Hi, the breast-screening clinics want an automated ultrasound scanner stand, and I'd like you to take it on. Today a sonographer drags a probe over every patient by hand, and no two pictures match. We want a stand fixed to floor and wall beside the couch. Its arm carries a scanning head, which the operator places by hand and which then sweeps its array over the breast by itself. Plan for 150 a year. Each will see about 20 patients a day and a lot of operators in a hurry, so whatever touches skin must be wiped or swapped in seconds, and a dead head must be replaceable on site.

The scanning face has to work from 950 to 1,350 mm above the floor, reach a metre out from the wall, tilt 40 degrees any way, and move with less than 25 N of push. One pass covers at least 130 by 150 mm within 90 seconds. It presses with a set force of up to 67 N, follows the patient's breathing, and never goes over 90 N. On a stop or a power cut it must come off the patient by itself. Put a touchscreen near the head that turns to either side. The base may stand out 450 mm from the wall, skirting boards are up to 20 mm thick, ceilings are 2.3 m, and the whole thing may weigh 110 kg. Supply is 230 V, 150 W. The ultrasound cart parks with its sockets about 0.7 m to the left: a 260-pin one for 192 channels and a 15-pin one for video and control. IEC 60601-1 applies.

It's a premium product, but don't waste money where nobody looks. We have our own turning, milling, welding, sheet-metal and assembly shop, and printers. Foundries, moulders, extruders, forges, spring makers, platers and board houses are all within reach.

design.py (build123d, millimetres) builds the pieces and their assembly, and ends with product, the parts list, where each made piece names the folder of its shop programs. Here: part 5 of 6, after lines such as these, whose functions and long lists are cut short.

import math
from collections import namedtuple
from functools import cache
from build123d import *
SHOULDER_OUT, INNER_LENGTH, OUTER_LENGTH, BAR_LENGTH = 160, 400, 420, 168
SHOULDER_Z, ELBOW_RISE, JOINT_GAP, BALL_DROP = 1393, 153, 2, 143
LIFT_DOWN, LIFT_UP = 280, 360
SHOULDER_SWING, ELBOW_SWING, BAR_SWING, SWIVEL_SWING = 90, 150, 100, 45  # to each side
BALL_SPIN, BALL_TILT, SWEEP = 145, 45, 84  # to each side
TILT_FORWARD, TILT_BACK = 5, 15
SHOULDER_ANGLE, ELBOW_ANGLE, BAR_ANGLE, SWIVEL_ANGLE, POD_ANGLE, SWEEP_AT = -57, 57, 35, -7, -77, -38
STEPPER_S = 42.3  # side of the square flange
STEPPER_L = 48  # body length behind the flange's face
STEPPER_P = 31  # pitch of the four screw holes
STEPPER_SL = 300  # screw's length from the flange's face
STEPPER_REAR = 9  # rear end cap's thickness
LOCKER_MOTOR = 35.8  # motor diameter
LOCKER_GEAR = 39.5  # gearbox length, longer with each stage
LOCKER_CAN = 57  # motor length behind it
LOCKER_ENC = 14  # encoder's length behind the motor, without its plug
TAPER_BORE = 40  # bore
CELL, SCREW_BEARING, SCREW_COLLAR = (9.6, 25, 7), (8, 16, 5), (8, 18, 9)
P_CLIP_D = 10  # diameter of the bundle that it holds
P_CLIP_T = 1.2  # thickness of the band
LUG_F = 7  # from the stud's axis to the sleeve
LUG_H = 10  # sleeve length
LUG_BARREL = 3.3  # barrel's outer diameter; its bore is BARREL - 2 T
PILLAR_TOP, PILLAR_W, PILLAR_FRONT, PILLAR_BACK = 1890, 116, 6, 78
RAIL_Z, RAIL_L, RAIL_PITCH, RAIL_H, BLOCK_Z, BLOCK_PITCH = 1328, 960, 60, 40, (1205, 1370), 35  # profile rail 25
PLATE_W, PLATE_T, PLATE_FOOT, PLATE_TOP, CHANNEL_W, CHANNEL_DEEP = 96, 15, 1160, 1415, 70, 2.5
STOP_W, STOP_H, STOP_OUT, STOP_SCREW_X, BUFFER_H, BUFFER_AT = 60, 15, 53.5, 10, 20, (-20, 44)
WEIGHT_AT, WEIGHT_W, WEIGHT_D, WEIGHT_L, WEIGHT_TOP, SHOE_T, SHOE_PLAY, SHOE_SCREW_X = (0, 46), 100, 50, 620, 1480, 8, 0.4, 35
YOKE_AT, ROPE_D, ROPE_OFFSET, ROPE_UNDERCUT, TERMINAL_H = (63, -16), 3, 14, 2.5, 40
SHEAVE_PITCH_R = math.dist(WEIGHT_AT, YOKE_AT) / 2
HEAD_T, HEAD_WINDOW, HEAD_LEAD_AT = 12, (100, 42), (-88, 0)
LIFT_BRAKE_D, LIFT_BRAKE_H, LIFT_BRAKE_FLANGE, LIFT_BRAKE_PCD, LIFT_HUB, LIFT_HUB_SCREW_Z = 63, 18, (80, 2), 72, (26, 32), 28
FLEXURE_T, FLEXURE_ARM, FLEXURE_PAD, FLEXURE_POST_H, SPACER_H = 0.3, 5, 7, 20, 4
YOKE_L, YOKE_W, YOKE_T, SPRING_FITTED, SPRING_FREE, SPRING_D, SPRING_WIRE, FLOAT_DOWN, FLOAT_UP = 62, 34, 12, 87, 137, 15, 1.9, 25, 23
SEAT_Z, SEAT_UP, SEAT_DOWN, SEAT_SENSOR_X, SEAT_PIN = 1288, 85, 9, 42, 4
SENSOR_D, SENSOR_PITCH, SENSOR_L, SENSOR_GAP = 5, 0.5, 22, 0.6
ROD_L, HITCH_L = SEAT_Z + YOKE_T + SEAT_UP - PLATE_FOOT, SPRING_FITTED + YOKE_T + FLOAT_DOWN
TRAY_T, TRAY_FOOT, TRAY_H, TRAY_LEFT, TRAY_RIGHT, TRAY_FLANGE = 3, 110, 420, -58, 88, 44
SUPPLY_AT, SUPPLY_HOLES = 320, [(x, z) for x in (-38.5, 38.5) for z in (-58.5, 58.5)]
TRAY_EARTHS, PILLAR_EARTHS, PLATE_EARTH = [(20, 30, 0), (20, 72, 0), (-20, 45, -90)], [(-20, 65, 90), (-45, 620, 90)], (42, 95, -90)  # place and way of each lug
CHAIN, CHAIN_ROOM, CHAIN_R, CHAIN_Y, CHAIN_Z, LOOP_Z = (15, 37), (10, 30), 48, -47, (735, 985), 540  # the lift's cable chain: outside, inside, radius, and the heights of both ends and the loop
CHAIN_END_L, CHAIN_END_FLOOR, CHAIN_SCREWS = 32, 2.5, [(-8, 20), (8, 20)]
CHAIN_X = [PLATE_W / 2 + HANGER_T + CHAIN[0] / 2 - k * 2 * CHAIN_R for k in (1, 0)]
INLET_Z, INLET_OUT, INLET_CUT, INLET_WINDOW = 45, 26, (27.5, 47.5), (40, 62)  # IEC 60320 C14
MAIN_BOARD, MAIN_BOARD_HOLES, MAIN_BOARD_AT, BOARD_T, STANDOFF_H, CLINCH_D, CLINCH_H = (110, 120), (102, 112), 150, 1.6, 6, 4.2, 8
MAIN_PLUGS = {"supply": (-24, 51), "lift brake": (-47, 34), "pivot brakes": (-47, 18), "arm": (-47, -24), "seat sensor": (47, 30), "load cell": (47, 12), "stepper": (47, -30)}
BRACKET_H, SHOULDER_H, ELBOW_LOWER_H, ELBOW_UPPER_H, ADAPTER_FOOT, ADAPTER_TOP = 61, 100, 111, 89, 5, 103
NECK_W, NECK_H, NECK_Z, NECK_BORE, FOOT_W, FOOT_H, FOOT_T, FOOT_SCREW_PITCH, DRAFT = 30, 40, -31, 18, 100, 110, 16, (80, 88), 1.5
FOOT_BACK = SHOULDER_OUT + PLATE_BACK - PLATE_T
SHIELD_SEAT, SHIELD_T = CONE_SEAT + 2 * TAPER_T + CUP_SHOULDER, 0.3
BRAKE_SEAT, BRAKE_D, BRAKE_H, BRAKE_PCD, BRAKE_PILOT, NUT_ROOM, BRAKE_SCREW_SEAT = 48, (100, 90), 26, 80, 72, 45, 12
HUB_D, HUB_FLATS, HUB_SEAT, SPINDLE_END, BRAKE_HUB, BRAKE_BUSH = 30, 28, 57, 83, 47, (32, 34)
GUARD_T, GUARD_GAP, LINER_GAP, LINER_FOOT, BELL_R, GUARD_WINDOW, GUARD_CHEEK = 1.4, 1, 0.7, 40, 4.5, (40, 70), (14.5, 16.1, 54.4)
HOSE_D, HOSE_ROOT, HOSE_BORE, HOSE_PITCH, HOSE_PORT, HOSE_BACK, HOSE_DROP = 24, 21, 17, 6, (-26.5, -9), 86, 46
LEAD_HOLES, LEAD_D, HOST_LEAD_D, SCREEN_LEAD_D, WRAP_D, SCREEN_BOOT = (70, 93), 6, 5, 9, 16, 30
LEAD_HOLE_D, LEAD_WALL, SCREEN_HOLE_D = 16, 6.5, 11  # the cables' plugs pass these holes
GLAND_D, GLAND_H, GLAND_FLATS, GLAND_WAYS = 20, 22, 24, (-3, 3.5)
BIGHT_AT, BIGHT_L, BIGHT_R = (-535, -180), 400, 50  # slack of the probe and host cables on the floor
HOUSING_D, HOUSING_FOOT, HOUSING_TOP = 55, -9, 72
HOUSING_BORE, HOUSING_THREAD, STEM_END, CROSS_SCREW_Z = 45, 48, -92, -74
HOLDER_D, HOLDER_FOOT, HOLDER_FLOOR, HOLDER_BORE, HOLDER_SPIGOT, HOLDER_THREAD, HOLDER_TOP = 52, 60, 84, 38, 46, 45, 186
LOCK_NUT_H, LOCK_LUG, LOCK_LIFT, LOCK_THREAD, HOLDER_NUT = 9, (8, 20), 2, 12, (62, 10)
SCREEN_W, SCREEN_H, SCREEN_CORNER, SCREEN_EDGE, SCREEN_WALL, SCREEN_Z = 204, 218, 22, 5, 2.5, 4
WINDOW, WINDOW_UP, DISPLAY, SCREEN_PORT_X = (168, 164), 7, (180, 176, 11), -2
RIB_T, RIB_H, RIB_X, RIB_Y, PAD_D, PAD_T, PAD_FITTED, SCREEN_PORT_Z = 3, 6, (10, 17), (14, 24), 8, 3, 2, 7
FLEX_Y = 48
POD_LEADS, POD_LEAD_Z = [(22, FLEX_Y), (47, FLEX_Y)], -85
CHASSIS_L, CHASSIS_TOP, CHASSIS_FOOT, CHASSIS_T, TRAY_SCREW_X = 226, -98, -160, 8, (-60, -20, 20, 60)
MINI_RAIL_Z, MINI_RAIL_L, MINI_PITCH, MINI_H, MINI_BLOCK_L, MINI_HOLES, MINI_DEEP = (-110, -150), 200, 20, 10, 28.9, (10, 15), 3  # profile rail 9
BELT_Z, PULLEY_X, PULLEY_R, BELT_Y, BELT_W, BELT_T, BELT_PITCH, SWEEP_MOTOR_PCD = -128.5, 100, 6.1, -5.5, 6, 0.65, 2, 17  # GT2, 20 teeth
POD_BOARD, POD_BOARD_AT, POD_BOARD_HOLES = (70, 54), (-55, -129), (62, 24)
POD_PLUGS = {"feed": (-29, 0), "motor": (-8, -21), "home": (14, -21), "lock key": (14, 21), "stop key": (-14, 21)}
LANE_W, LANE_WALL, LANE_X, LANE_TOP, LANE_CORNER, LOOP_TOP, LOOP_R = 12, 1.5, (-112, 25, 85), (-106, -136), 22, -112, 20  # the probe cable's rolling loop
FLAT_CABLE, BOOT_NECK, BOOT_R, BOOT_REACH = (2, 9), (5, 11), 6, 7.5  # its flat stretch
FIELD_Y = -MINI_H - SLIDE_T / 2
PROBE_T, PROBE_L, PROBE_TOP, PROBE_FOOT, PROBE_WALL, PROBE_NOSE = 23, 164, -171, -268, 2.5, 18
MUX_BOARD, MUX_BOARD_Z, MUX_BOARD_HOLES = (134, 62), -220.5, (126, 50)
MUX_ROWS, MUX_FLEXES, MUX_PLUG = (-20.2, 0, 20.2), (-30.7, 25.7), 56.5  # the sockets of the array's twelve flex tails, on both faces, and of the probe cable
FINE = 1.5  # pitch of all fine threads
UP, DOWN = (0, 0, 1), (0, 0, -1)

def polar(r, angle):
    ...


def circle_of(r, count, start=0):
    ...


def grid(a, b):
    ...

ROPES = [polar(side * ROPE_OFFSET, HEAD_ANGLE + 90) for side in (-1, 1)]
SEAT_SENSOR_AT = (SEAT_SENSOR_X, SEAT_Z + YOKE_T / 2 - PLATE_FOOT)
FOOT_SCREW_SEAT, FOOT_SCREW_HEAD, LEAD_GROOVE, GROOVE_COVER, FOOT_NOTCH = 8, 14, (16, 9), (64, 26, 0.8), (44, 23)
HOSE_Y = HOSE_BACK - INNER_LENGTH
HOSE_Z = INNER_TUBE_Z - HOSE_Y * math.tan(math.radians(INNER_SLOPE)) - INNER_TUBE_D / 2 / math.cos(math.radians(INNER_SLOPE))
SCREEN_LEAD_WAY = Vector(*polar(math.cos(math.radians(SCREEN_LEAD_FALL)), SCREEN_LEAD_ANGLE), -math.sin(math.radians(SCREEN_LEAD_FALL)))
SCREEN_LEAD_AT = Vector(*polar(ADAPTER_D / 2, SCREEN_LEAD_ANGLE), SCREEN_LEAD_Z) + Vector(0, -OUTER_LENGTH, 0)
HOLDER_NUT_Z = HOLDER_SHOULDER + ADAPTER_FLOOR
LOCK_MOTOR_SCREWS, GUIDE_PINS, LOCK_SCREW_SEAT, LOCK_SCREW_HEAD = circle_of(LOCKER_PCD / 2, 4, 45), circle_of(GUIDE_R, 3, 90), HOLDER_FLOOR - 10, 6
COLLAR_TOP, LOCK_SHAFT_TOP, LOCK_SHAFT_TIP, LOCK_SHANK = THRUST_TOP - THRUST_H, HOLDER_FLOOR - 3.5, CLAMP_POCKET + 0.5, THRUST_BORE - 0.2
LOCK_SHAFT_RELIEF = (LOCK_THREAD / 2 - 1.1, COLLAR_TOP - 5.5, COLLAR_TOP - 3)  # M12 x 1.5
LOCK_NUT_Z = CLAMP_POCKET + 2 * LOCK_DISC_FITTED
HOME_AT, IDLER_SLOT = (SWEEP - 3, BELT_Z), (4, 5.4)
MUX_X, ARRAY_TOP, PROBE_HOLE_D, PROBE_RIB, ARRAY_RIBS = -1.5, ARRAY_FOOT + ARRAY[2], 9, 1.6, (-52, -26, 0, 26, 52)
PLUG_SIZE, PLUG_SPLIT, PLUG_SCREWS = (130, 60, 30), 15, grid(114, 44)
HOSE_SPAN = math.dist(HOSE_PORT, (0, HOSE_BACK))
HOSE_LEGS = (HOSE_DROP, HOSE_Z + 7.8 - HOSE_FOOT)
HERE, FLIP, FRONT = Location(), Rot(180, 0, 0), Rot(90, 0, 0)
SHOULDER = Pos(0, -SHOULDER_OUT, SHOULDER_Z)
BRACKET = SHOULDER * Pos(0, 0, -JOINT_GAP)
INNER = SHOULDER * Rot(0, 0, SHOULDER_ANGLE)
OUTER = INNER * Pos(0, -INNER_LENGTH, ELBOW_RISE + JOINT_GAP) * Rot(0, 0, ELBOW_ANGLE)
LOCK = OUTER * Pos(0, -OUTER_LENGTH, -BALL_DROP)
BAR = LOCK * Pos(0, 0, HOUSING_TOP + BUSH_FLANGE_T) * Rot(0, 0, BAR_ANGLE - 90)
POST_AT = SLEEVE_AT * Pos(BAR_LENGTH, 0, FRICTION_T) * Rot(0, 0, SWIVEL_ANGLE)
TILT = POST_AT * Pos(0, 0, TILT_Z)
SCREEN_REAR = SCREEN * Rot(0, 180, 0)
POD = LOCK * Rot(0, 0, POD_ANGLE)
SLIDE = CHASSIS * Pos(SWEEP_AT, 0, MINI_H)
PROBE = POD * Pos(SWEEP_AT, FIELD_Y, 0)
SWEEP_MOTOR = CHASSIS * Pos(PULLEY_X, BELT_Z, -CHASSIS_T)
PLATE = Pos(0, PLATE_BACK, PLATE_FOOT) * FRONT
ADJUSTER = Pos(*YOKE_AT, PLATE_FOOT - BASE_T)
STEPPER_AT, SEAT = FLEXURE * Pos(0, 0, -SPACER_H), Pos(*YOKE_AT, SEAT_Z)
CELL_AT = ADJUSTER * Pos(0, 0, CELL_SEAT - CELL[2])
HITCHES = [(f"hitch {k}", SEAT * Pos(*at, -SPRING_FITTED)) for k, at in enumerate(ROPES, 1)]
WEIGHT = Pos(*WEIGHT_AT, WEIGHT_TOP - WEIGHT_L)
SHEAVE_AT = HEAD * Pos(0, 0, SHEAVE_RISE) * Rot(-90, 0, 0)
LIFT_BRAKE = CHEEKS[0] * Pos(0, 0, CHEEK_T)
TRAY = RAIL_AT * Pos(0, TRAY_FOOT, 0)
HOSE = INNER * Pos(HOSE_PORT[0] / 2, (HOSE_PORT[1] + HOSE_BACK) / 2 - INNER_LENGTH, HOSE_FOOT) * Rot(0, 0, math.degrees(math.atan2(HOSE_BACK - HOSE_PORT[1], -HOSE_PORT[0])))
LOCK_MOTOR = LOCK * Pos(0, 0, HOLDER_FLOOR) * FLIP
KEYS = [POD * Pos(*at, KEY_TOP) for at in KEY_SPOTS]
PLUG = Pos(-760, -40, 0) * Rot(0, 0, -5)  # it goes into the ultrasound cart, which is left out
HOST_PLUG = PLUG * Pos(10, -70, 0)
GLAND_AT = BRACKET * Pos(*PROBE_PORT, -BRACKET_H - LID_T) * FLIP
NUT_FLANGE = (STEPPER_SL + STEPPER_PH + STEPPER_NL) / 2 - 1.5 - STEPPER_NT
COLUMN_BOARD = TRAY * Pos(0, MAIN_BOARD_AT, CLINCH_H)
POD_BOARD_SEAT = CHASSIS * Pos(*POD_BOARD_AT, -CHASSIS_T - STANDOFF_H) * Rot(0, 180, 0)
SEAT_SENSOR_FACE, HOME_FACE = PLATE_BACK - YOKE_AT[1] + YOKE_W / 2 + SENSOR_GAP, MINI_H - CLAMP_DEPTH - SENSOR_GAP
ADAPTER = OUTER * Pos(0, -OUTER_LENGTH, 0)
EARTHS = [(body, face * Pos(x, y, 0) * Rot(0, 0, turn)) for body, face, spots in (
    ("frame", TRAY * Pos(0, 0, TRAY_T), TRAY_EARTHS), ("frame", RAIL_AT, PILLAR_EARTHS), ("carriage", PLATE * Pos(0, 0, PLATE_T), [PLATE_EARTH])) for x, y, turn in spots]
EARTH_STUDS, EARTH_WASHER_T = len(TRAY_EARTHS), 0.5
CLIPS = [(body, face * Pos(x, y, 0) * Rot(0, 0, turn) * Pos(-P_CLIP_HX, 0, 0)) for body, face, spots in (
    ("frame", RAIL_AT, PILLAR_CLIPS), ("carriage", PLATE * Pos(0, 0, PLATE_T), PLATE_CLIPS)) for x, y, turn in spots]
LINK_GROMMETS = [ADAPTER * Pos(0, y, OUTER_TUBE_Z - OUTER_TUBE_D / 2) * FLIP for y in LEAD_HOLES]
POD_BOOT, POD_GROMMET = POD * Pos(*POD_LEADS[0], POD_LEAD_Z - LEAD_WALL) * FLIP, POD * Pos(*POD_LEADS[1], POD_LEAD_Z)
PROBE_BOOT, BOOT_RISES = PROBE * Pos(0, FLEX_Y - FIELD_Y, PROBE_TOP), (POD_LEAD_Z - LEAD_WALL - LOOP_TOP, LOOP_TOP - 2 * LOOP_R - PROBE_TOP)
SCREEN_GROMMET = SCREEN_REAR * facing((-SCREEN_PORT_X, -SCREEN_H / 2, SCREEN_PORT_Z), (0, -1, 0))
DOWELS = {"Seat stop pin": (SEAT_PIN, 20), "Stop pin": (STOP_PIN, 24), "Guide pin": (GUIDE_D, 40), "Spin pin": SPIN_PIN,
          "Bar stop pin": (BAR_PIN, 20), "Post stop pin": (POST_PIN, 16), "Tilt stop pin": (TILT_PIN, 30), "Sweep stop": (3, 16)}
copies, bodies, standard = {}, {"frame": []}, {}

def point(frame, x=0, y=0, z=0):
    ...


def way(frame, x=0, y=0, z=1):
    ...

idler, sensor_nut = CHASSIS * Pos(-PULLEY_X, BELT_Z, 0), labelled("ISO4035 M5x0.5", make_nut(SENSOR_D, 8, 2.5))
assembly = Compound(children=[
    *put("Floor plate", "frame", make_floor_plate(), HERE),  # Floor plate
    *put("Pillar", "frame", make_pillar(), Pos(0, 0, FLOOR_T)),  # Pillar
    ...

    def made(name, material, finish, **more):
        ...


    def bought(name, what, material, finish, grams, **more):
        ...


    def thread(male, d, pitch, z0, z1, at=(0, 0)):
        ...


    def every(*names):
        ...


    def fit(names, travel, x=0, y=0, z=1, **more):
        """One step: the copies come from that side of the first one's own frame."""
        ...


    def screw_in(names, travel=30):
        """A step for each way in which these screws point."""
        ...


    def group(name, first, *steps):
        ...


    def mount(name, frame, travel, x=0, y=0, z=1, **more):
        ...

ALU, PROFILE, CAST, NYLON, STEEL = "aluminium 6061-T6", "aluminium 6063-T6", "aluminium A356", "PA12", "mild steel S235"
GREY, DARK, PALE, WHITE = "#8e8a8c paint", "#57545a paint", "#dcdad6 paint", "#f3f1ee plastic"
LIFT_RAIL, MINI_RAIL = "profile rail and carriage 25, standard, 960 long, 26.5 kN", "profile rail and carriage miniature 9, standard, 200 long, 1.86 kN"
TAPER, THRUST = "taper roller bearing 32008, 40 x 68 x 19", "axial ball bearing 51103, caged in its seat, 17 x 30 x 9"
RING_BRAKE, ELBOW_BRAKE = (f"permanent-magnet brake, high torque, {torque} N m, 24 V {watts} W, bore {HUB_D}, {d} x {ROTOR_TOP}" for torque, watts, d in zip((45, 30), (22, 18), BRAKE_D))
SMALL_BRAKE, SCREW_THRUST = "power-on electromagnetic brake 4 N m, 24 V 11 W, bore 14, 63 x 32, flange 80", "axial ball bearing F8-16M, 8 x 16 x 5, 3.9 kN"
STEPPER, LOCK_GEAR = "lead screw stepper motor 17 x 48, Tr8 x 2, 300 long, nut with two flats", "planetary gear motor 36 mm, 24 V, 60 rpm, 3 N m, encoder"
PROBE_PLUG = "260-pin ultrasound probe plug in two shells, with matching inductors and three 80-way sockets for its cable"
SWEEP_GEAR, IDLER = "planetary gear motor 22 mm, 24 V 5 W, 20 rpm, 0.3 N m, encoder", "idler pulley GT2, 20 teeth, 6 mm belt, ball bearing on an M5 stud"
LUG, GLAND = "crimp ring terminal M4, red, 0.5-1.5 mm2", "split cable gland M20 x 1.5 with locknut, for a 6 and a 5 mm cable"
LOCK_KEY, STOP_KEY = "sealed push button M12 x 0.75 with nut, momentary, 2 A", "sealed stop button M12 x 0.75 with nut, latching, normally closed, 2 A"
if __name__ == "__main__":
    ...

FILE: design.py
    pieces = {
        **made("Floor plate", STEEL, "light grey paint"), **made("Pillar", PROFILE, "black anodised aluminium"), **made("Wall bracket", "steel DC01", "dark grey paint"),
        **made("Casing foot", ALU, "aluminium"), **made("Casing stay", "aluminium 5052-H32", "aluminium"),
        **made("Left casing", "ABS", WHITE), **made("Right casing", "ABS", WHITE), **made("Cap", "ABS", "#c8248c plastic"),
        **made("Lift stop", ALU, "aluminium"), **made("Buffer spacer", "steel C45", "blackened steel", threads=[thread(True, 4, 0.7, -1.5, -9)]), **made("Slot strip", "steel DC01", "black paint"), **made("Head plate", ALU, "aluminium"), **made("Cheek", ALU, "aluminium"),
        **made("Sheave", ALU, "grey anodised aluminium"), **made("Sheave shaft", "steel C45", "blackened steel"), **made("Counterweight", STEEL, "dark grey paint"),
        **made("Guide shoe", "acetal (POM)", "white plastic"), **made("Electronics tray", "aluminium 5052-H32", "aluminium"), **made("Column board", "FR4", "green"),
        **made("Carriage plate", ALU, "black anodised aluminium"), **made("Adjuster base", ALU, "aluminium"), **made("Guide rod", "stainless steel 303", "stainless steel"),
        **made("Hitch rod", "stainless steel 303", "stainless steel"), **made("Trim plate", STEEL, "zinc steel"), **made("Groove cover", "stainless steel 304", "stainless steel"),
        **made("Spring seat", "brass C360", "brass"), **made("Float spring", "spring steel", "steel"), **made("Motor flexure", "stainless spring steel 301", "stainless steel"),
        **made("Chain bracket", "aluminium 5052-H32", "aluminium"), **made("Chain hanger", "stainless steel 304", "stainless steel"),
        **made("Shoulder bracket", CAST, GREY), **made("Inner link", CAST, GREY), **made("Outer link", CAST, GREY),
        **made("Spindle", "alloy steel 42CrMo4", "steel", threads=[thread(True, TAPER_BORE, FINE, SHIELD_SEAT - 1, HUB_SEAT)]), **made("Wiper ring", "felt", "black felt"), **made("Brake guard", NYLON, "white plastic"),
        **made("Bracket lid", NYLON, GREY), **made("Shoulder lid", NYLON, GREY), **made("Hose lid", NYLON, GREY), **made("Elbow lid", NYLON, GREY), **made("Adapter lid", NYLON, GREY),
        **made("Motor holder", ALU, "grey anodised aluminium", threads=[thread(True, HOUSING_THREAD, FINE, HOLDER_FOOT, HOUSING_TOP - 3), thread(True, HOLDER_THREAD, FINE, HOLDER_NUT_Z - 1, HOLDER_TOP)]),
        **made("Socket housing", ALU, GREY, threads=[thread(False, HOUSING_THREAD, FINE, HOLDER_FOOT - 1, HOUSING_TOP)]),
        **made("Holder nut", "steel C45", "blackened steel", threads=[thread(False, HOLDER_THREAD, FINE, 0, HOLDER_NUT[1])]),
        **made("Socket", "phosphor bronze", "bronze"), **made("Clamp sleeve", "phosphor bronze", "bronze"), **made("Ball", "stainless steel 303", "stainless steel"),
        **made("Lock shaft", "alloy steel 42CrMo4", "steel", threads=[thread(True, LOCK_THREAD, FINE, LOCK_SHAFT_TIP, LOCK_SHAFT_RELIEF[1])]),
        **made("Lock nut", "phosphor bronze", "bronze", threads=[thread(False, LOCK_THREAD, FINE, 0, LOCK_NUT_H)]),
        **made("Spin ring", "alloy steel 42CrMo4", "steel"), **made("Lock spring", "spring steel", "steel"),
        **made("Screen sleeve", ALU, GREY), **made("Screen bar", STEEL, GREY), **made("Sleeve bush", "acetal (POM)", "black plastic"), **made("Screen post", ALU, "grey anodised aluminium"),
        **made("Friction washer", "acetal (POM)", "black plastic"), **made("Screen clevis", PROFILE, "grey anodised aluminium"), **made("Screen back", NYLON, GREY), **made("Screen bezel", NYLON, GREY),
        **made("Pod hub", ALU, DARK), **made("Pod chassis", ALU, "aluminium"), **made("Slide", ALU, "aluminium"), **made("Belt clamp", ALU, "aluminium"), **made("Pod board", "FR4", "green"),
        **made("Pod shell", NYLON, DARK), **made("Pod tray", NYLON, "#6c696c paint"), **made("Left handle", NYLON, PALE), **made("Right handle", NYLON, PALE),
        **made("Lane wall", "PC", "clear"), **made("Skirt", "PC", "clear"), **made("Skirt window", "PC", "clear"), **made("Mesh frame", "ABS", "#8f8c9c plastic"), **made("Mesh", "fabric", "#d8d8dc fabric"),
        **made("Left probe shell", "PC-ABS", "#c6c3c4 plastic"), **made("Right probe shell", "PC-ABS", "#c6c3c4 plastic"), **made("Multiplexer board", "FR4", "green"),
        **{name: {"bought": what} for name, what in standard.items()},
        **{name: {"bought": f"hardened dowel pin {d} m6 x {length}, steel, ISO 8734", "material": "hardened steel, 60 HRC", "finish": "ground steel"} for name, (d, length) in DOWELS.items()},
        **bought("Lift rail", LIFT_RAIL, "bearing steel", "ground steel", 3080),
        **bought("Lift block", LIFT_RAIL, "bearing steel", "ground steel", 510, threads=[thread(False, 6, 1, RAIL_H, RAIL_H - 8, at) for at in grid(BLOCK_PITCH, BLOCK_PITCH)]),
        **bought("Sweep rail", MINI_RAIL, "bearing steel", "ground steel", 76),
        **bought("Sweep block", MINI_RAIL, "bearing steel", "ground steel", 16, threads=[thread(False, 3, 0.5, MINI_H, MINI_H - MINI_DEEP, at) for at in grid(*MINI_HOLES)]),
        **bought("Buffer", f"polyurethane stop buffer 15 x {BUFFER_H}, 90 Shore A, stud M4 x 10", "polyurethane rubber", "black rubber", 8, threads=[thread(True, 4, 0.7, 0, -10)]),
        **bought("Shoe washer", "large or penny washer ISO7093 M6, 18 x 1.6, zinc steel", "steel", "zinc steel", 2.8),
        **bought("Spring washer", "large or penny washer ISO7093 M5, 15 x 1.2, zinc steel", "steel", "zinc steel", 1.4),
        **bought("Stepper spacer", "aluminium round spacer M3 x 4, plain, outside 6", "aluminium 6061", "aluminium", 0.2),
        **bought("Flexure post", "female-female hexagon standoff M3 x 20, brass", "brass", "brass", 3.3, threads=[thread(False, 3, 0.5, 0, FLEXURE_POST_H)]),
        **bought("Chain end", "end bracket with tie comb of a plastic cable chain 10 x 30, outside 15 x 37, R 48, 800 long, 0.2 kg/m", "PA6-GF30", "black plastic", 7),
        **bought("Wave washer", "wave spring washer for a 32 mm bearing, 26.5 x 31.5 x 0.35, 3 high when free, 60 N as fitted", "spring steel", "steel", 0.6, flexible=True),
        **bought("Shoulder screw", "low-head shoulder screw M4 x 6, shoulder 5.5 x 3.5, head 11", "stainless steel 304", "stainless steel", 2.4, threads=[thread(True, 4, 0.7, 0, -6)]),
        **bought("Load cell", "load washer 1 kN, safe to 2 kN, 9.6 x 25 x 7, with amplifier in its lead, 5 V, three wires", "stainless steel 304", "stainless steel", 24),
        **bought("Screw bearing seat", SCREW_THRUST, "bearing steel", "ground steel", 2.4), **bought("Screw bearing race", SCREW_THRUST, "bearing steel", "ground steel", 1.5),
        **bought("Screw collar", "threaded clamp collar Tr8 x 2, 18 x 9, with its screw", "steel", "black steel", 13, threads=[thread(False, 8, 2, 0, SCREW_COLLAR[2])]),
        **bought("Holder set screw", "dog-point set screw ISO4028 M8 x 20 with locking patch", "steel", "black steel", 6, threads=[thread(True, 8, 1.25, 0, -16)]),
        **bought("Cable gland", GLAND, "PA6", "grey plastic", 12, threads=[thread(True, GLAND_D, FINE, 0, -8)]),
        **bought("Gland nut", GLAND, "PA6", "grey plastic", 1, threads=[thread(False, GLAND_D, FINE, 0, 4)]),
        **bought("Key", "parallel key DIN6885 A 5 x 5 x 12, steel C45", "steel C45", "steel", 2),
        **bought("Lift brake", SMALL_BRAKE, STEEL, "zinc steel", 260), **bought("Lift brake rotor", SMALL_BRAKE, STEEL, "zinc steel", 185, threads=[{"male": False, "d": 4, "pitch": 0.7, "from": [0, 7, LIFT_HUB_SCREW_Z], "to": [0, LIFT_HUB[0] / 2, LIFT_HUB_SCREW_Z]}]),
        **bought("Pivot brake", RING_BRAKE, STEEL, "zinc steel", 1030), **bought("Pivot brake rotor", RING_BRAKE, STEEL, "steel", 535),
        **bought("Elbow brake", ELBOW_BRAKE, STEEL, "zinc steel", 750), **bought("Elbow brake rotor", ELBOW_BRAKE, STEEL, "steel", 435),
        **bought("Bearing cup", TAPER, "bearing steel", "ground steel", 90), **bought("Bearing cone", TAPER, "bearing steel", "ground steel", 180),
        **bought("Pivot nut", "slotted shaft nut KM8, M40 x 1.5, with locking patch", "steel", "steel", 85, threads=[thread(False, TAPER_BORE, FINE, 0, 9)]),
        **bought("Bearing shield", "Nilos sealing ring 32008 XAV, 40 x 66 x 0.3", "spring steel", "zinc steel", 6),
        **bought("Brake bush", "taper clamp bush, slit, with its six M3 screws, bore 30, 60 N m", "steel C45", "blackened steel", 42),
        **bought("Rope terminal", "swaged stud terminal M6 for 3 mm wire rope", "stainless steel 316", "stainless steel", 10, threads=[thread(True, 6, 1, 8, -10)]),
        **bought("Power supply", "enclosed medical power supply 24 V 150 W, 6.5 A, 159 x 97 x 30, with terminal cover", "aluminium", "aluminium", 480, threads=[thread(False, 3, 0.5, 0, 2.5, at) for at in SUPPLY_HOLES]),
        **bought("Mains inlet", "IEC appliance inlet with two-pole switch and a fuse T 2.5 A H in each lead, C14, 10 A, snap-in, 3 mm", "PA6 V0", "black plastic", 25),
        **bought("Earth lug", LUG, "copper, tinned", "tin", 0.56), **bought("Lug sleeve", LUG, "pvc", "red plastic", 0.08), **bought("Earth washer", "toothed lock washer DIN6798 A 4.3", "spring steel", "zinc steel", 0.14),
        **bought("Standoff", "male-female hexagon standoff M3 x 6 + 5, brass", "brass", "brass", 1.3, threads=[thread(True, 3, 0.5, 0, -5), thread(False, 3, 0.5, STANDOFF_H, STANDOFF_H - 5)]),
        **bought("Probe plug", PROBE_PLUG, "aluminium", "light grey plastic", 230, threads=[thread(False, 3, 0.5, PLUG_SPLIT, PLUG_SPLIT - 7, at) for at in PLUG_SCREWS]),
        **bought("Probe plug cover", PROBE_PLUG, "aluminium", "light grey plastic", 90), **bought("Host plug", "D-sub plug, 15 pins, shielded, moulded onto its cable", "pvc", "light grey plastic", 30),
        **bought("Home sensor", "inductive proximity sensor M5 x 0.5, 1 mm on all metals, 24 V, three wires", "stainless steel 304", "stainless steel", 4, threads=[thread(True, SENSOR_D, SENSOR_PITCH, 0, SENSOR_L)]),
        **bought("Cable clip", "nylon P-clip 10 mm, 10 wide, M4, black", "PA6", "black plastic", 0.85, flexible=True),
        **bought("Lead grommet", "split strain-relief grommet for a 16 mm hole and a 6 mm cable", "rubber", "#57545a rubber", 2.5),
        **bought("Adapter grommet", "long strain-relief grommet for an 11 mm hole and a 9 mm cable", "rubber", "black rubber", 1.3),
        **bought("Screen grommet", "strain-relief grommet with a 30 mm boot for an 11 mm hole and a 9 mm cable", "rubber", "black rubber", 3),
        **bought("Probe grommet", "angled strain-relief boot for a 9 mm hole, moulded onto the probe cable", "rubber", "#57545a rubber", 1.4),
        **bought("Pod boot", "angled strain-relief boot for a 16 mm hole, moulded onto the probe cable", "rubber", "#57545a rubber", 3.5),
        **bought("Stepper stator", STEPPER, "laminated steel", "black paint", 310),
        **bought("Stepper motor", STEPPER, "die-cast aluminium", "aluminium", 54, threads=[thread(False, 3, 0.5, 0, -4.5, at) for at in grid(STEPPER_P, STEPPER_P)]),
        **bought("Lead screw", STEPPER, "stainless steel 304", "rolled steel", 99, threads=[thread(True, 8, 2, 3, STEPPER_SL)]),
        **bought("Lead nut", STEPPER, "brass", "brass", 9, threads=[thread(False, 8, 2, NUT_FLANGE - 10, NUT_FLANGE + 5)]),
        **bought("Hose", "corrugated cable hose NW17 with snap-in cuffs", "TPE", "#4a4c50 rubber", 35),
        **bought("Junction", "24-way plug-in distribution block 24 V 6 A with a shielded video coupler, self-adhesive", "PA6 V0", "grey plastic", 18),
        **bought("Lock motor", LOCK_GEAR, "zinc steel", "grey zinc steel", 227),
        **bought("Lock gearbox", LOCK_GEAR, "steel and zinc", "steel", 182, threads=[thread(False, 3, 0.5, 0, -7, at) for at in LOCK_MOTOR_SCREWS]), **bought("Lock motor shaft", LOCK_GEAR, "steel C45", "steel", 11),
        **bought("Thrust bearing seat", THRUST, "bearing steel", "ground steel", 16.1), **bought("Thrust bearing race", THRUST, "bearing steel", "ground steel", 9.9),
        **bought("Drag screw", "set screw M6 x 12 with nylon tip", "steel", "black steel", 2, threads=[thread(True, 6, 1, 0, -12)]),
        **bought("Disc spring", "disc spring DIN 2093 B, 20 x 10.2 x 0.8, 748 N", "spring steel", "black steel", 1.46, flexible=True),
        **bought("Lock disc spring", "disc spring DIN 2093 A, 28 x 14.2 x 1.5, 2840 N", "spring steel", "black steel", 5.39),
        **bought("Post screw", "flanged button head screw ISO7380-2 M6 x 12", "steel", "black steel", 4.5, threads=[thread(True, 6, 1, 0, -12)]),
        **bought("Display pad", "self-adhesive foam pad 8 x 3", "foam", "black foam", 0.02),
        **bought("Display", "touch display module 168 x 164, serial video input with touch return (FPD-Link III), 24 V 10 W", "glass", "#3c3846 plastic", 620),
        **bought("Sweep motor", SWEEP_GEAR, "steel and zinc", "steel", 85, threads=[thread(False, 2, 0.4, 0, -5, at) for at in circle_of(SWEEP_MOTOR_PCD / 2, 3, 90)]),
        **bought("Sweep motor shaft", SWEEP_GEAR, "steel C45", "steel", 5),
        **bought("Drive pulley", "timing pulley GT2, 20 teeth, 6 mm belt, bore 5", "aluminium 6061", "aluminium", 6, threads=[{"male": False, "d": 3, "pitch": 0.5, "from": [2.5, 0, 12.5], "to": [8, 0, 12.5]}]),
        **bought("Idler", IDLER, "aluminium 6061", "aluminium", 4), **bought("Idler axle", IDLER, "steel", "steel", 5, threads=[thread(True, 5, 0.8, 0, -16)]),
        **bought("Belt", "timing belt round-tooth 2 mm, 6 wide, endless, 440 long, 220 teeth", "rubber", "black rubber", 3.2, flexible=True),
        **bought("Lock key", LOCK_KEY, "stainless steel 304", "grey plastic", 6, threads=[thread(True, 12, 0.75, 0, -12)]),
        **bought("Lock key nut", LOCK_KEY, "stainless steel 304", "stainless steel", 1, threads=[thread(False, 12, 0.75, 0, 2)]),
        **bought("Stop key", STOP_KEY, "stainless steel 304", "#8c3048 plastic", 6, threads=[thread(True, 12, 0.75, 0, -12)]),
        **bought("Stop key nut", STOP_KEY, "stainless steel 304", "stainless steel", 1, threads=[thread(False, 12, 0.75, 0, 2)]),
        **bought("Array", "linear ultrasound array, 768 elements at 0.2 mm, 5 to 14 MHz, with backing, twelve 80-way flex tails and silicone lens", "piezoceramic and epoxy", "grey silicone", 90),
    }

    # Every screw in metal that has no lock nut or toothed washer is set with medium-strength thread lock, which the list leaves out
    joins = [
        ["Sheave bearing outer ring-1", "Cheek-1", "glue"], *([f"Sheave bearing inner ring-{k}", "Sheave shaft-1", "press"] for k in (1, 2)),
        ["Sheave-1", "Sheave shaft-1", "press"], ["Seat stop pin-1", "Carriage plate-1", "press"], ["Mains inlet-1", "Electronics tray-1", "snap"], *([post, "Electronics tray-1", "press"] for post in every("Clinch standoff", "Earth stud")),
        *([cup, "Inner link-1", "press"] for cup in every("Bearing cup")), *([f"Bearing cone-{2 * k - 1}", f"Spindle-{k}", "press"] for k in (1, 2)),
        *([f"{piece}-{k}", link, how] for k, link in ((1, "Shoulder bracket-1"), (2, "Outer link-1")) for piece, how in (("Stop pin", "press"), ("Wiper ring", "glue"))),
        ["Bracket lid-1", "Shoulder bracket-1", "snap"], ["Shoulder lid-1", "Inner link-1", "snap"], ["Hose lid-1", "Inner link-1", "snap"],
        ["Elbow lid-1", "Outer link-1", "snap"], ["Adapter lid-1", "Outer link-1", "snap"], ["Junction-1", "Adapter lid-1", "glue"],
        ["Hose-1", "Hose lid-1", "snap"], ["Hose-1", "Inner link-1", "snap"],
        *([f"Brake bush-{k}", other, "clamp"] for k, rotor in ((1, "Pivot brake rotor-1"), (2, "Elbow brake rotor-1")) for other in (f"Spindle-{k}", rotor)),  # no play is left on the flats
        *([f"Bearing cone-{2 * k}", f"Spindle-{k}", "glue"] for k in (1, 2)),  # a bearing compound that can be parted: it sets after the nut is adjusted, and the cone can't creep
        ["Screw collar-1", "Lead screw-1", "clamp"], ["Groove cover-1", "Shoulder bracket-1", "glue"],
        ["Socket housing-1", "Motor holder-1", "glue"],  # low-strength thread lock: the locked ball would unscrew it
        *([f"Lead grommet-{k}", wall, "press"] for k, wall in enumerate(("Outer link-1", "Outer link-1", "Pod shell-1"), 1)), ["Pod boot-1", "Pod shell-1", "press"],
        ["Adapter grommet-1", "Outer link-1", "press"], ["Screen grommet-1", "Screen back-1", "press"], *([pad, "Screen back-1", "glue"] for pad in every("Display pad")),
        *([pin, "Motor holder-1", "press"] for pin in every("Guide pin")), ["Socket-1", "Socket housing-1", "press"], ["Thrust bearing race-1", "Lock shaft-1", "press"],
        ["Spin pin-1", "Spin ring-1", "press"], ["Bar stop pin-1", "Outer link-1", "press"],
        *([bush, "Screen sleeve-1", "press"] for bush in every("Sleeve bush")), ["Post stop pin-1", "Screen post-1", "press"], ["Tilt stop pin-1", "Screen post-1", "press"],
        *([pin, "Pod chassis-1", "press"] for pin in every("Sweep stop")), *([wall, "Pod tray-1", "glue"] for wall in every("Lane wall")),
        *([insert, "Skirt-1", "press"] for insert in every("Skirt insert")), ["Skirt window-1", "Skirt-1", "glue"], ["Mesh frame-1", "Skirt-1", "snap"], ["Mesh-1", "Mesh frame-1", "glue"],
        *([piece, f"{side} probe shell-1", "glue"] for piece in ("Array-1", "Probe grommet-1") for side in ("Left", "Right")), ["Left probe shell-1", "Right probe shell-1", "glue"],  # silicone, which can be peeled off for repair, keeps the lotion out
    ]

    def joint(name, kind, base, moves, frame, axis=UP, **more):
        return {"name": name, "type": kind, "on": base, "moves": moves, "at": point(frame), "axis": way(frame, *axis), **more}

    def both_ways(swing, drawn):
        return [-swing - drawn, swing - drawn]

    # The two springs carry the arm at 4.5 N/mm together. With the sheave braked, raising their seat lowers the pod and eases them: 67 N on the breast take 15 mm,
    # and the other 70 mm of the stroke are for breast and mattress to yield, down to 1 N/mm. The pod floats on the springs with the patient's breathing.
    # The lead screw hangs by its collar and thrust bearing on the load cell, and its motor floats on a flexure. What the cell reads less than the arm's weight is the upright part
    # of the force on the breast; the controller divides it by the cosine of the pod's tilt, which an accelerometer on the pod board gives.
    # The lift brake slips at 90 N on purpose, which is 78 N on the breast; its current is turned down with the tilt, so that this limit holds along the mesh's normal too.
    # It lets go without current, and the counterweight, trimmed 12 N heavier than the arm, then takes the pod off the patient against 6 N of drag in the seals.
    lock_stroke = COLLAR_TOP - 3 - LOCK_NUT_Z - LOCK_NUT_H

    joints = [
        joint("lift", "slide", "frame", "carriage", Pos(0, PILLAR_FRONT - 12, SHOULDER_Z), range=[-LIFT_DOWN, LIFT_UP], holds_by=["Lift brake-1", "Lift brake rotor-1"]),
        joint("counterweight", "slide", "frame", "counterweight", WEIGHT, range=[-LIFT_UP, LIFT_DOWN]),
        joint("sheave", "hinge", "frame", "sheave", SHEAVE_AT, holds_by=["Lift brake-1", "Lift brake rotor-1"]),
        joint("compression", "slide", "carriage", "spring seat", SEAT, range=[-SEAT_DOWN, SEAT_UP]),
        *(joint(f"float {k}", "slide", "spring seat", body, at, range=[-FLOAT_DOWN, FLOAT_UP], holds_by="load") for k, (body, at) in enumerate(HITCHES, 1)),  # no stop ends their rise: the lift brake slips there
        joint("lead screw", "hinge", "carriage", "lead screw", ADJUSTER),
        joint("shoulder", "hinge", "carriage", "inner link", SHOULDER, range=both_ways(SHOULDER_SWING, SHOULDER_ANGLE), holds_by=["Pivot brake-1", "Pivot brake rotor-1"]),
        joint("elbow", "hinge", "inner link", "outer link", OUTER, range=both_ways(ELBOW_SWING, ELBOW_ANGLE), after={"shoulder": -SHOULDER_ANGLE}, holds_by=["Elbow brake-1", "Elbow brake rotor-1"]),
        joint("ball", "ball", "outer link", "pod", POD, range={"tilt": [-BALL_TILT, BALL_TILT], "lean": [-BALL_TILT, BALL_TILT], "turn": both_ways(BALL_SPIN, POD_ANGLE)}, holds_by=["Clamp sleeve-1", "Ball-1"]),
        joint("spin ring", "hinge", "outer link", "spin ring", POD, range=both_ways(BALL_SPIN, POD_ANGLE)),
        joint("ball lock", "slide", "outer link", "lock nut", LOCK, range=[0, lock_stroke]),
        joint("lock screw", "hinge", "outer link", "lock screw", LOCK),
        joint("sweep", "slide", "pod", "slide", SLIDE * Pos(0, BELT_Z, 0), (1, 0, 0), range=both_ways(SWEEP, SWEEP_AT)),
        joint("drive pulley", "hinge", "pod", "drive pulley", SWEEP_MOTOR),
        joint("idler", "hinge", "pod", "idler", idler),
        joint("screen bar", "hinge", "outer link", "screen bar", BAR, range=both_ways(BAR_SWING, BAR_ANGLE), holds_by=["Drag screw-1", "Motor holder-1"]),
        joint("screen swivel", "hinge", "screen bar", "screen post", POST_AT, range=both_ways(SWIVEL_SWING, SWIVEL_ANGLE), holds_by=["Friction washer-1", "Screen bar-1"]),
        joint("screen tilt", "hinge", "screen post", "screen", TILT, (-1, 0, 0), range=[-TILT_FORWARD, TILT_BACK], holds_by=["Tilt washer-1", "Screen post-1"]),
    ]
    ranges = {j["name"]: j.get("range") for j in joints}
    stops = [
        {"joint": "lift", "at": -LIFT_DOWN, "between": ["Carriage plate-1", "Buffer-1"]}, {"joint": "lift", "at": LIFT_UP, "between": ["Carriage plate-1", "Buffer-2"]},
        *({"joint": f"float {k}", "at": -FLOAT_DOWN, "between": [f"Rod washer-{k + 2}", "Spring seat-1"]} for k in (1, 2)),
        {"joint": "compression", "at": -SEAT_DOWN, "between": ["Spring seat-1", "Seat stop pin-1"]}, {"joint": "compression", "at": SEAT_UP, "between": ["Spring seat-1", "Rod washer-1"]},
        {"joint": "ball lock", "at": 0, "between": ["Lock nut-1", "Lock disc spring-2"]}, {"joint": "ball lock", "at": lock_stroke, "between": ["Lock nut-1", "Lock shaft-1"]},
        *({"joint": "sweep", "at": end, "between": ["Sweep block-2", pin]} for end, pin in zip(ranges["sweep"], every("Sweep stop"))),
        *({"joint": name, "at": end, "between": pair} for name, pair in (
            ("shoulder", ["Inner link-1", "Stop pin-1"]), ("elbow", ["Stop pin-2", "Inner link-1"]), ("screen bar", ["Screen sleeve-1", "Bar stop pin-1"]),
            ("screen swivel", ["Post stop pin-1", "Screen bar-1"]), ("screen tilt", ["Screen clevis-1", "Tilt stop pin-1"])) for end in ranges[name]),
    ]
    couples = [
        {"follows": "counterweight", "drive": "lift", "ratio": -1, "cable": True},  # the ropes follow the hitch rods, which float on the carriage
        {"follows": "sheave", "drive": "lift", "ratio": -180 / math.pi / SHEAVE_PITCH_R, "cable": True},
        {"follows": "lead screw", "drive": "compression", "ratio": -360 / 2, "between": ["Lead screw-1", "Lead nut-1"], "unit": True},
        {"follows": "lock screw", "drive": "ball lock", "ratio": -360 / FINE, "between": ["Lock shaft-1", "Lock nut-1"]},
        {"follows": "idler", "drive": "drive pulley", "between": ["Idler-1", "Drive pulley-1"], "belt": "Belt-1"},
        {"follows": "drive pulley", "drive": "sweep", "ratio": 360 / (20 * BELT_PITCH), "between": ["Drive pulley-1", "Belt clamp-1"], "belt": "Belt-1"},
    ]
    drives = [
        {"joint": "sweep", "by": ["Sweep motor-1", "Sweep motor shaft-1"], "rated": 26, "peak": 45, "speed": 12},
        {"joint": "ball lock", "by": ["Lock gearbox-1", "Lock motor shaft-1"], "rated": 2500, "peak": 3000, "speed": 1.5},
        {"joint": "compression", "by": ["Stepper motor-1", "Lead screw-1"], "rated": 260, "peak": 400, "speed": 10},
    ]

    def cable(d, finish, *legs):
        """A leg is a body, a frame, and rows of x, y, z and the cable's direction in that frame."""
        return {"d": d, "finish": finish, "through": [[body, point(frame, *row[:3]), way(frame, *row[3:])] for body, frame, *rows in legs for row in rows]}

    def plug(body, board, at, out=1):
        return body, board, (*at, BOARD_T + 5, 0, 0, out)

    def rope(hitch, x, y):
        over, top = SHEAVE_AT * Pos(0, 0, math.copysign(ROPE_OFFSET, x)), HITCH_L + TERMINAL_H
        return cable(ROPE_D, "steel", (*hitch, (0, 0, top, *UP)), ("carriage", SEAT, (x, y, top + SEAT_UP, *UP)), ("frame", over, (SHEAVE_PITCH_R, 0, 0, 0, -1, 0)),
                     ("sheave", over, (0, -SHEAVE_PITCH_R, 0, *LEFT)), ("frame", over, (-SHEAVE_PITCH_R, 0, 0, 0, 1, 0)), ("counterweight", WEIGHT, (x, y, WEIGHT_L + TERMINAL_H, *DOWN)))

    def at_lug(k, out=1):
        body, at = EARTHS[k]
        return body, at, (LUG_F + LUG_H, 0, EARTH_WASHER_T + LUG_BARREL / 2, out, 0, 0)

    def through_grommet(body, at, wall, out=1, boot=2):
        return body, at, *[(0, 0, z, 0, 0, out) for z in (-wall - 3, boot)[::out]]

    def arc(start, heading, toward, r, angle=90):
        """Rows along a bend that begins at this point."""
        a, b, count = Vector(heading).normalized(), Vector(toward).normalized(), math.ceil(angle / 45)
        return [(*(Vector(start) + a * r * s + b * r * (1 - c)), *(a * c + b * s)) for c, s in (polar(1, angle * k / count) for k in range(count + 1))]

    def in_clip(k, dx, dy):
        """Upward through a clip, so far beside its middle."""
        x, y, z = Vector(*point(CLIPS[k][1], z=P_CLIP_D / 2 + P_CLIP_T)) + Vector(dx, dy, 0)
        return CLIPS[k][0], HERE, (x, y, z - 8, *UP), (x, y, z + 8, *UP)

    def chain_run(lane):
        y = CHAIN_Y + lane
        return ("frame", HERE, (CHAIN_X[0], y, CHAIN_Z[0], *DOWN), *arc((CHAIN_X[0], y, LOOP_Z), DOWN, RIGHT, CHAIN_R, 180)), ("carriage", HERE, (CHAIN_X[1], y, CHAIN_Z[1], *UP))

    def through_chain(k, dx, dy, lane):
        """Up the pillar's face through a clip, over into the chain's fixed end, and along its own lane of the chain to the carriage."""
        clip, top = in_clip(k, dx, dy), CHAIN_Z[0] + CHAIN_END_L
        rise = Vector(clip[2][0] - 4, clip[2][1], top)
        over = Vector(CHAIN_X[0], CHAIN_Y + lane, top) - rise
        return clip, ("frame", HERE, (rise.X, rise.Y, CHAIN_Z[0], *UP), *arc(rise, UP, over, over.length / 2, 180)), *chain_run(lane), ("carriage", HERE, (CHAIN_X[1], CHAIN_Y + lane, CHAIN_Z[1] + CHAIN_END_L, *UP))

    def lift_run(name, dx, dy, lane):
        """From a plug of the column board up beside the supply, and through the chain; those on the right first cross the pillar."""
        x, y = MAIN_PLUGS[name]
        side = math.copysign(1, x)
        beside = ("frame", COLUMN_BOARD, (x + 6 * side, y + 20, 30, 0.4 * side, 1, 0), (66 * side + dx, SUPPLY_AT - MAIN_BOARD_AT - 40, 17 - dy, *BACK))
        return plug("frame", COLUMN_BOARD, (x, y)), beside, *([in_clip(2, dx, dy)] if side > 0 else []), *through_chain(int(side > 0), dx, dy, lane)

    def carriage_clip(dx, dy):
        """Up in front of the adjuster's base, and through the clip on the carriage."""
        body, frame, low, high = in_clip(3, dx, dy)
        return body, frame, (low[0] + 3, low[1], PLATE_FOOT - 25, *UP), low, high

    def through_neck(x, dz):
        y, z = FOOT_BACK - LEAD_GROOVE[1] / 2 + 0.3, NECK_Z + dz
        return ("carriage", BRACKET, *arc((x, y, z - 20), UP, LEFT, 20), *arc((14.5, y, z), LEFT, OUT, 19), (-4.5, 70, z, *OUT), *arc((2 - dz, 25, -42), OUT, UP, 20))

    def over_brake(x0, y0, x):
        """Up the guard's liner at x0, y0, over the shoulder's brake in lane x, and down the slot into the inner link."""
        return "inner link", INNER, (x0, y0, LINER_FOOT - 4, *UP), *arc((x0, y0, 74), UP, OUT, 16 + 0.7 * y0), *arc((x, -35.5, 92), OUT, DOWN, 18, 45), (x, -55, 80, 0, -1, -1)

    def through_arm(s):
        """Along the inner link, round the hose and up the elbow's liner: the left (-1), middle (0) or right (1) one of three cables."""
        axial, lead, bend, slant = -Vector(*HOSE_PORT).normalized(), 0 if s else 4.6, 19.7, 66.5
        beside = axial * (1 + lead) + Vector(-axial.Y, axial.X, 0) * 3.1 * s
        cuff = Vector(*HOSE_PORT, ELBOW_RISE - ELBOW_LOWER_H) + Vector(0, -INNER_LENGTH, 0) + beside
        first = arc(cuff, UP, axial, bend - lead, slant)
        second = arc(first[-1][:3], first[-1][3:], Vector(first[-1][3:]).cross(axial.cross(Vector(UP))) * -1, bend + lead, slant)
        r, x, (t, y, _) = HOSE_SPAN / 2, 7 * s, point(HOSE.inverse() * INNER, *cuff)
        t = -r - t
        return (over_brake(3.2 * s, 4.5, x + 0.5 * s) if s else over_brake(1.5, -1, 1.7), ("inner link", INNER, (x, -90, 64, *OUT), (x, HOSE_Y + 34, HOSE_Z + 42, *OUT)),
                ("inner link", HOSE, (r + t, y, HOSE_LEGS[1] + 3, *DOWN), *arc((r + t, y, 0), DOWN, LEFT, r + t, 180)),
                ("inner link", INNER, *first, *second[1:], (*second[-1][:2], ELBOW_RISE - LINER_FOOT + 4, *UP)),
                ("outer link", OUTER, *arc((3.2 * s, 5 if s else -0.5, 24), UP, OUT, 20 if s else 16), (x, -60, 44, *OUT), (x, 150 - OUTER_LENGTH, 44, *OUT)))

    def through_boot(body, at, rise):
        return body, at, (0, 0, 0, *UP), *arc((0, 0, rise - BOOT_R), UP, LEFT, BOOT_R), (-BOOT_REACH, 0, rise, *LEFT)

    def to_cart(x, *last):
        """From the gland down to the floor, x beside the middle of the wrap."""
        return ("carriage", GLAND_AT, (x, 0, GLAND_H, *UP)), ("frame", Pos(0, x), *wrapped), *last

    def bight(x, d):
        """Out and back on the floor: the length that reaches the cart with the lift at its top."""
        r = BIGHT_R + 2 * x
        return "frame", Pos(*BIGHT_AT, d / 2), (r, 0, 0, *OUT), *arc((r, -BIGHT_L, 0), OUT, LEFT, r, 180), (-r, 0, 0, *BACK)

    def inward(*legs):
        """The same legs, run the other way."""
        return [(body, frame, *[(*row[:3], *(-v for v in row[3:])) for row in rows[::-1]]) for body, frame, *rows in legs[::-1]]

    LEFT, RIGHT, OUT, BACK = (-1, 0, 0), (1, 0, 0), (0, -1, 0), (0, 1, 0)
    terminals, block_z, lead_out = (SUPPLY_AT - 65, TRAY_T + 15), ADAPTER_TOP - 14, SCREEN_LEAD_AT + Vector(0, OUTER_LENGTH, 0)
    wrapped = [(-67, -135, 1153, -0.3, 0, -1), (-142, -120, 998, -0.9, 0.15, -1), (-271, -90, 928, -1, 0.2, -0.35), (-440, -70, 600, -0.1, 0, -1), (-475, -62, 160, -0.1, 0, -1)]
    loop_x, fan, mux_face = (SWEEP_AT - SWEEP) / 2 - BOOT_REACH, (0, FLEX_Y - FIELD_Y, PROBE_TOP - 9), MUX_X + BOARD_T + 2.5
    probe_run = (*inward(*to_cart(GLAND_WAYS[0], bight(GLAND_WAYS[0], LEAD_D), ("frame", PLUG, (PLUG_SIZE[0] / 2 + 45, 0, PLUG_SPLIT, *LEFT)))), ("carriage", GLAND_AT, (GLAND_WAYS[0], 0, -8, *DOWN)), ("carriage", BRACKET, (-5, -1.5, -14, *UP)),
                 *through_arm(-1), through_grommet("outer link", LINK_GROMMETS[1], LEAD_WALL), ("outer link", ADAPTER, (80, 58, -88, 0.8, -0.5, -0.8), (115, 27, -155, 0, -0.4, -1)))
    # Mains: 230 V, 0.8 A, from the inlet, which fuses (T 2.5 A) and switches both leads, to the supply; the inlet's tabs wear insulating sleeves, which are left out
    # Earth: from the inlet to a stud of its own on the tray; from two more studs to the supply and the pillar, and from the pillar to the carriage. The arm carries 24 V only.
    # 24 V, 6.5 A, from the supply to the column board, fused there at 6.3 A and again for each cable: arm 2 A, pivot brakes 2.5 A, lift brake 1 A, seat sensor 0.25 A. The board makes 5 V, 0.3 A.
    # Column board: pivot brakes (0.92 and 0.75 A) and lift brake (0.46 A) on MOSFETs, stepper (1.5 A a phase) on a 2 A driver, seat sensor and load cell on inputs, each by its own cable.
    # Stop: the key latches, and opens the loop that feeds the sweep's bridge and holds the column's relay and a MOSFET in series with it. They feed stepper, lock motor and lift brake, so the stop,
    # a loss of mains or the controller's watchdog frees the lift without any program, even if one of the two has failed shut. When the key is released and the controller has been told to go on,
    # it tries each alone and reads the voltage behind it; then the relay closes without current, and the MOSFET ramps up with 1.8 A.
    # Arm cable, 10 cores: 24 V, RS-485, stop loop, lock motor, and 5 V and both phases of its encoder, to the junction; from there go the lock motor, the screen (0.4 A) and the pod.
    # Ball lock: its bridge's shunt is read by the controller, which stops the nut at 0.8 A (1.85 kN) on the disc springs; it opens by count, with up to 1.1 A, and stops 1.3 mm short of the collar.
    # Pod board: sweep motor (0.25 A) on a bridge with its encoder in the same cable (a lag of the slide stops it), home sensor, tilt sensor (3.3 V) and lock key on inputs. A line driver sends the encoder's pulses to the cart.
    # Plugs: the seat sensor's lead ends in a JST XH 3 and the load cell's in a PH 3, the stop key's in an XH 2 and the lock key's in a PH 2, so neither pair can be swapped.
    # The lift brake's lead alone ends in a Molex Micro-Fit 2, which fits no other socket on the column board.
    # Host cable, three shielded pairs and ground, from the cart's isolated port to the junction: video and touch for the screen, RS-485 to start the sweep, and the pulses that trigger each slice.
    # Probe cable: 192 coaxial cores of 44 AWG, switch control, thermistor and 5 V, 0.1 A from the cart, 6 mm across; at each end it fans out to three flat 80-way plugs, 20 x 4 x 2.
    # Between its two boots it is laid flat, 2 x 9, and rolls at ten thicknesses' radius; the lower run lasts to the end of the sweep. The lift's cables are chain grade, and bend at 8 diameters or more.
    cables = [
        *(rope(hitch, *at) for hitch, at in zip(HITCHES, ROPES)),
        *(cable(2.5, colour, ("frame", TRAY, (TRAY_RIGHT - 24, INLET_Z + y, 20, *LEFT), (x, 72, 20, *BACK), (x + 20, 100, 12, *BACK), (x + 20, 205, 12, *BACK), (end, terminals[0] - 12, terminals[1], *BACK), (end, *terminals, *BACK)))
          for colour, y, x, end in (("brown plastic", 14, 54, 29), ("blue plastic", 2, 49, 19))),
        cable(2.5, "green plastic", ("frame", TRAY, (TRAY_RIGHT - 24, INLET_Z - 12, 17, *LEFT)), at_lug(0, -1)),
        cable(2.5, "green plastic", at_lug(1), ("frame", TRAY, (63, 100, 8, *BACK), (63, 205, 8, *BACK), (36, 222, 12, *LEFT), (9, terminals[0] - 12, terminals[1], *BACK), (9, *terminals, *BACK))),
        cable(2.5, "green plastic", at_lug(2), ("frame", TRAY, (TRAY_EARTHS[2][0], 0, 9, *OUT)), at_lug(3, -1)),
        cable(2.5, "green plastic", at_lug(4), *through_chain(0, 1.4, -3.2, -1), carriage_clip(-3.7, 0.3), at_lug(5, -1)),
        cable(CHAIN[0], "black plastic", *chain_run(0)),
        *(cable(2.5, colour, ("frame", TRAY, (MAIN_PLUGS["supply"][0] + s, *terminals, *OUT), (MAIN_PLUGS["supply"][0] + s, MAIN_BOARD_AT + MAIN_PLUGS["supply"][1] + 11, 36, *OUT)),
                plug("frame", COLUMN_BOARD, (MAIN_PLUGS["supply"][0] + s, MAIN_PLUGS["supply"][1]), -1)) for colour, s in (("red plastic", -2.5), ("black plastic", 2.5))),
        cable(3.5, "grey plastic", ("frame", LIFT_BRAKE, (-22, -22.5, 9, -1, -1, 0)), ("frame", HERE, (*HEAD_LEAD_AT, PILLAR_TOP + 16, *DOWN), (*HEAD_LEAD_AT, 380, *DOWN)),
              ("frame", COLUMN_BOARD, (-52, 50, 22, 0.5, -1, 0)), plug("frame", COLUMN_BOARD, MAIN_PLUGS["lift brake"], -1)),
        cable(5, "grey plastic", *lift_run("stepper", 2.3, 0, 12), ("carriage", STEPPER_AT, *arc((0, -STEPPER_S / 2 - 16, STEPPER_REAR * 0.6 - STEPPER_L - 16), UP, BACK, 16))),
        cable(3.5, "grey plastic", *lift_run("load cell", -2, 2, 7), ("carriage", CELL_AT, (-8, -25, -70, *UP), *arc((0, -CELL[1] / 2 - 13, -10), UP, BACK, 13))),
        cable(3.5, "grey plastic", *lift_run("seat sensor", -2, -2, 2.8), carriage_clip(-1.8, 2.7), ("carriage", PLATE * Pos(*SEAT_SENSOR_AT, SEAT_SENSOR_FACE), (0, -10, SENSOR_L + 10, *BACK), (0, 0, SENSOR_L, *DOWN))),
        cable(3.5, "grey plastic", *lift_run("pivot brakes", 3.1, 0.6, -4.8), carriage_clip(1.8, 2.7), through_neck(64, 4), over_brake(-3.5, -0.6, -2.7),
              ("inner link", INNER, *arc((-2.7, -BRAKE_D[0] / 2 - 11, BRAKE_SEAT + 18), DOWN, BACK, 11))),
        cable(3.5, "grey plastic", ("inner link", INNER, (14, -48, BRAKE_SEAT + 9, *OUT), (14, -200, 76, *OUT), (14, 42.8 - INNER_LENGTH, ELBOW_RISE - BRAKE_SEAT - 14, *OUT))),
        cable(LEAD_D, "grey plastic", *lift_run("arm", -1.8, 0, -10.8), carriage_clip(0, -2), through_neck(73, -3.5), *through_arm(1), ("outer link", ADAPTER, (6, 46, 50, 0, -1, 0.3), (8, 8, block_z, *UP))),
        cable(HOST_LEAD_D, "#8c8a88 rubber", *inward(*to_cart(GLAND_WAYS[1], bight(GLAND_WAYS[1], HOST_LEAD_D), ("frame", HOST_PLUG, (40, 0, 8, *LEFT)))), ("carriage", GLAND_AT, (GLAND_WAYS[1], 0, -8, *DOWN)), ("carriage", BRACKET, (2, -4, -18, *UP)),
              *through_arm(0), ("outer link", ADAPTER, (0, 46, 50, 0, -1, 0.3), (1, 8, block_z, *UP))),
        cable(4, "grey plastic", ("outer link", ADAPTER, (-14, -6, block_z, *DOWN)), ("outer link", LOCK_MOTOR, (0, -0.2 * LOCKER_MOTOR, -LOCKER_GEAR - LOCKER_CAN - LOCKER_ENC - 4, *UP))),
        cable(SCREEN_LEAD_D, "#2e2c2e rubber", ("outer link", ADAPTER, (*(lead_out - SCREEN_LEAD_WAY * 46), *SCREEN_LEAD_WAY), (*(lead_out + SCREEN_LEAD_WAY * 9), *SCREEN_LEAD_WAY), (62, 10, 2, 0.05, -0.25, -1)),
              ("screen bar", ADAPTER, (66, -46, -108, 0, -0.45, -1), (62, -122, -200, *OUT), (63, -156, -150, *UP)),
              through_grommet("screen", SCREEN_GROMMET, SCREEN_WALL, -1, SCREEN_BOOT), ("screen", SCREEN_REAR, (-SCREEN_PORT_X, WINDOW_UP - 75, SCREEN_PORT_Z, *BACK))),
        cable(LEAD_D, "#8c8a88 rubber", ("outer link", ADAPTER, (-8, 8, block_z, *DOWN), (-8, 36, 56, *BACK)), through_grommet("outer link", LINK_GROMMETS[0], LEAD_WALL), ("outer link", ADAPTER, (62, 78, -112, 0.4, -0.5, -1)),
              ("pod", POD, (POD_LEADS[1][0] - 12, 54, -45, 0.5, 0, -1)), through_grommet("pod", POD_GROMMET, LEAD_WALL, -1), ("pod", POD, (32, 37, -118, -1, -0.15, -0.5), *arc((-8.5, 37.3, POD_BOARD_AT[1]), LEFT, OUT, 18, 45)),
              plug("pod", POD_BOARD_SEAT, POD_PLUGS["feed"], -1)),
        cable(LEAD_D, "#8c8a88 rubber", *probe_run, through_grommet("pod", POD_BOOT, LEAD_WALL, boot=0)),  # the probe cable's round jacket; the next is its cores
        cable(FLAT_CABLE[0], "#8c8a88 rubber", *probe_run, ("pod", POD_BOOT, (0, 0, -LEAD_WALL - 3, *UP)), through_boot("pod", POD_BOOT, BOOT_RISES[0]), ("pod", POD, *arc((loop_x, FLEX_Y, LOOP_TOP), LEFT, DOWN, LOOP_R, 180)),
              *inward(through_boot("slide", PROBE_BOOT, BOOT_RISES[1])), ("slide", PROBE, (*fan, *DOWN))),
        *(cable(2, "#8c8a88 rubber", ("slide", PROBE, (*fan, *DOWN), (mux_face + 2, fan[1] - 3, MUX_BOARD_Z + z + 9, *DOWN), (mux_face, MUX_PLUG, MUX_BOARD_Z + z, *OUT))) for z in MUX_ROWS),
        cable(WRAP_D, "#dc8ca8 plastic", *to_cart(0)),
        *(cable(0.3, "#b8742c plastic", ("slide", PROBE, (x, y, MUX_BOARD_Z + z, *DOWN), (x, y, ARRAY_TOP, *DOWN)))
          for y in MUX_FLEXES for k, z in enumerate(MUX_ROWS) for x in (mux_face + 0.4 * k, 2 * MUX_X + BOARD_T - mux_face - 0.4 * k)),
        cable(3.5, "grey plastic", plug("pod", POD_BOARD_SEAT, POD_PLUGS["motor"]), ("pod", POD, (-32, 33, -152, *RIGHT), (60, 36, -134, 1, 0, 0.3), (80, 52, BELT_Z, *BACK), (89, 74, BELT_Z, *RIGHT), (PULLEY_X, CHASSIS_T + 56, BELT_Z, *OUT))),
        cable(3.5, "grey plastic", plug("pod", POD_BOARD_SEAT, POD_PLUGS["home"]), ("pod", POD, (-60, 29, -156, *RIGHT), (40, 27, -150, 1, 0, 0.3), (72, 31, BELT_Z, *RIGHT), (HOME_AT[0], SENSOR_L - HOME_FACE, BELT_Z, *OUT))),
        cable(3.5, "grey plastic", plug("pod", POD_BOARD_SEAT, POD_PLUGS["lock key"]), ("pod", POD, (-80, 30, -104, *LEFT)), ("pod", KEYS[0], (0, 0, -32, *UP), (0, 0, -18, *UP))),
        cable(3.5, "grey plastic", plug("pod", POD_BOARD_SEAT, POD_PLUGS["stop key"]), ("pod", POD, (-30, 29, -101, *RIGHT), (80, 27, -102, *RIGHT)), ("pod", KEYS[1], (0, 0, -32, *UP), (0, 0, -18, *UP))),
    ]

    def pivot_steps(k, brake):
        """Second cone, shield, nut and brake of the shoulder (1) or the elbow (2); all of them slide on by hand."""
        return [fit(f"Bearing cone-{2 * k}", 90), fit(f"Bearing shield-{k}", 70), fit(f"Pivot nut-{k}", 70), fit(f"{brake}-1", 70), *screw_in(every("Pivot brake screw")[6 * k - 6:6 * k], 50),
                fit(f"{brake} rotor-1", 70), fit(f"Brake bush-{k}", 50)]

    def rope_end(k):
        return group(f"rope end {k}", f"Rope terminal-{k}", fit(f"Rope nut-{k}", 20, z=-1))

    def hitch(k):
        """The rod is screwed onto the terminal, so the rope isn't twisted."""
        return group(f"hitch {k}", f"@rope end {k + 2}", fit(f"Rod washer-{k + 2}", 20, z=-1), fit(f"Hitch rod-{k}", 20, z=-1))

    def earth_steps(*numbers):
        """Washer and lug of these earth points."""
        return [fit([f"Earth washer-{k}" for k in numbers], 12), *(fit([f"Earth lug-{k}", f"Lug sleeve-{k}"], 12) for k in numbers)]

    order = [
        {"put": ["Floor plate-1"]}, fit("Pillar-1", 30), *screw_in("Pillar screw", 40), fit("Casing foot-1", 30), *screw_in("Casing foot screw"),
        fit(every("Wall bracket"), 30, 0, 1, 0), *screw_in("Wall bracket screw"),
        fit("Lift rail-1", 30), *screw_in("Lift rail screw", 40), fit(every("Lift block"), 750, 1, 0, 0),
        *(rope_end(k) for k in (1, 2, 3, 4)),  # the ropes come swaged to their terminals, and are laid over the sheave as the head goes on
        group("weight", "Counterweight-1", *(mount(f"rope end {k}", HERE, 20) for k in (1, 2)), fit("Guide shoe-1", 20, z=-1), fit("Guide shoe-2", 60), *screw_in("Shoe washer"), *screw_in("Shoe screw")),
        mount("weight", HERE, 1050), group("parking", "Parking screw-1", fit("Parking nut-1", 20, z=-1)), mount("parking", PLATE, 20),  # the weight hangs on this screw until the arm is whole
        group("sheave", "Sheave shaft-1", fit("Key-1", 10), fit("Sheave-1", 60), *(fit([f"Sheave bearing outer ring-{k}", f"Sheave bearing inner ring-{k}"], 50) for k in (1, 2))),
        group("head", "@sheave", fit("Cheek-1", 50), fit("Wave washer-1", 10), fit("Cheek-2", 50), fit("Head plate-1", 30, z=-1), *screw_in("Cheek screw"),
              fit("Key-2", 10), fit("Lift brake-1", 40), *screw_in("Lift brake screw"), fit("Lift brake rotor-1", 30), *screw_in("Hub set screw")),
        mount("head", HERE, 40), *screw_in("Head screw", 40),
        *(hitch(k) for k in (1, 2)),
        group("seat", "Spring seat-1", fit("Lead nut-1", 20), *screw_in("Lead nut screw"), *(mount(f"hitch {k}", HERE, 110) for k in (1, 2)),
              fit(every("Float spring"), 100, z=-1), fit(every("Spring washer"), 10), *screw_in("Hitch screw")),
        group("flexure", "Motor flexure-1", fit(every("Flexure post"), 10), *screw_in("Flexure screw")),
        group("stepper", ["Stepper motor-1", "Stepper stator-1", "Lead screw-1"], fit(every("Stepper spacer"), 10), mount("flexure", HERE, 310), *screw_in("Stepper screw"),
              fit("Screw collar-1", 310), fit(["Screw bearing race-1", "Screw bearing seat-1"], 310), fit("Load cell-1", 310)),
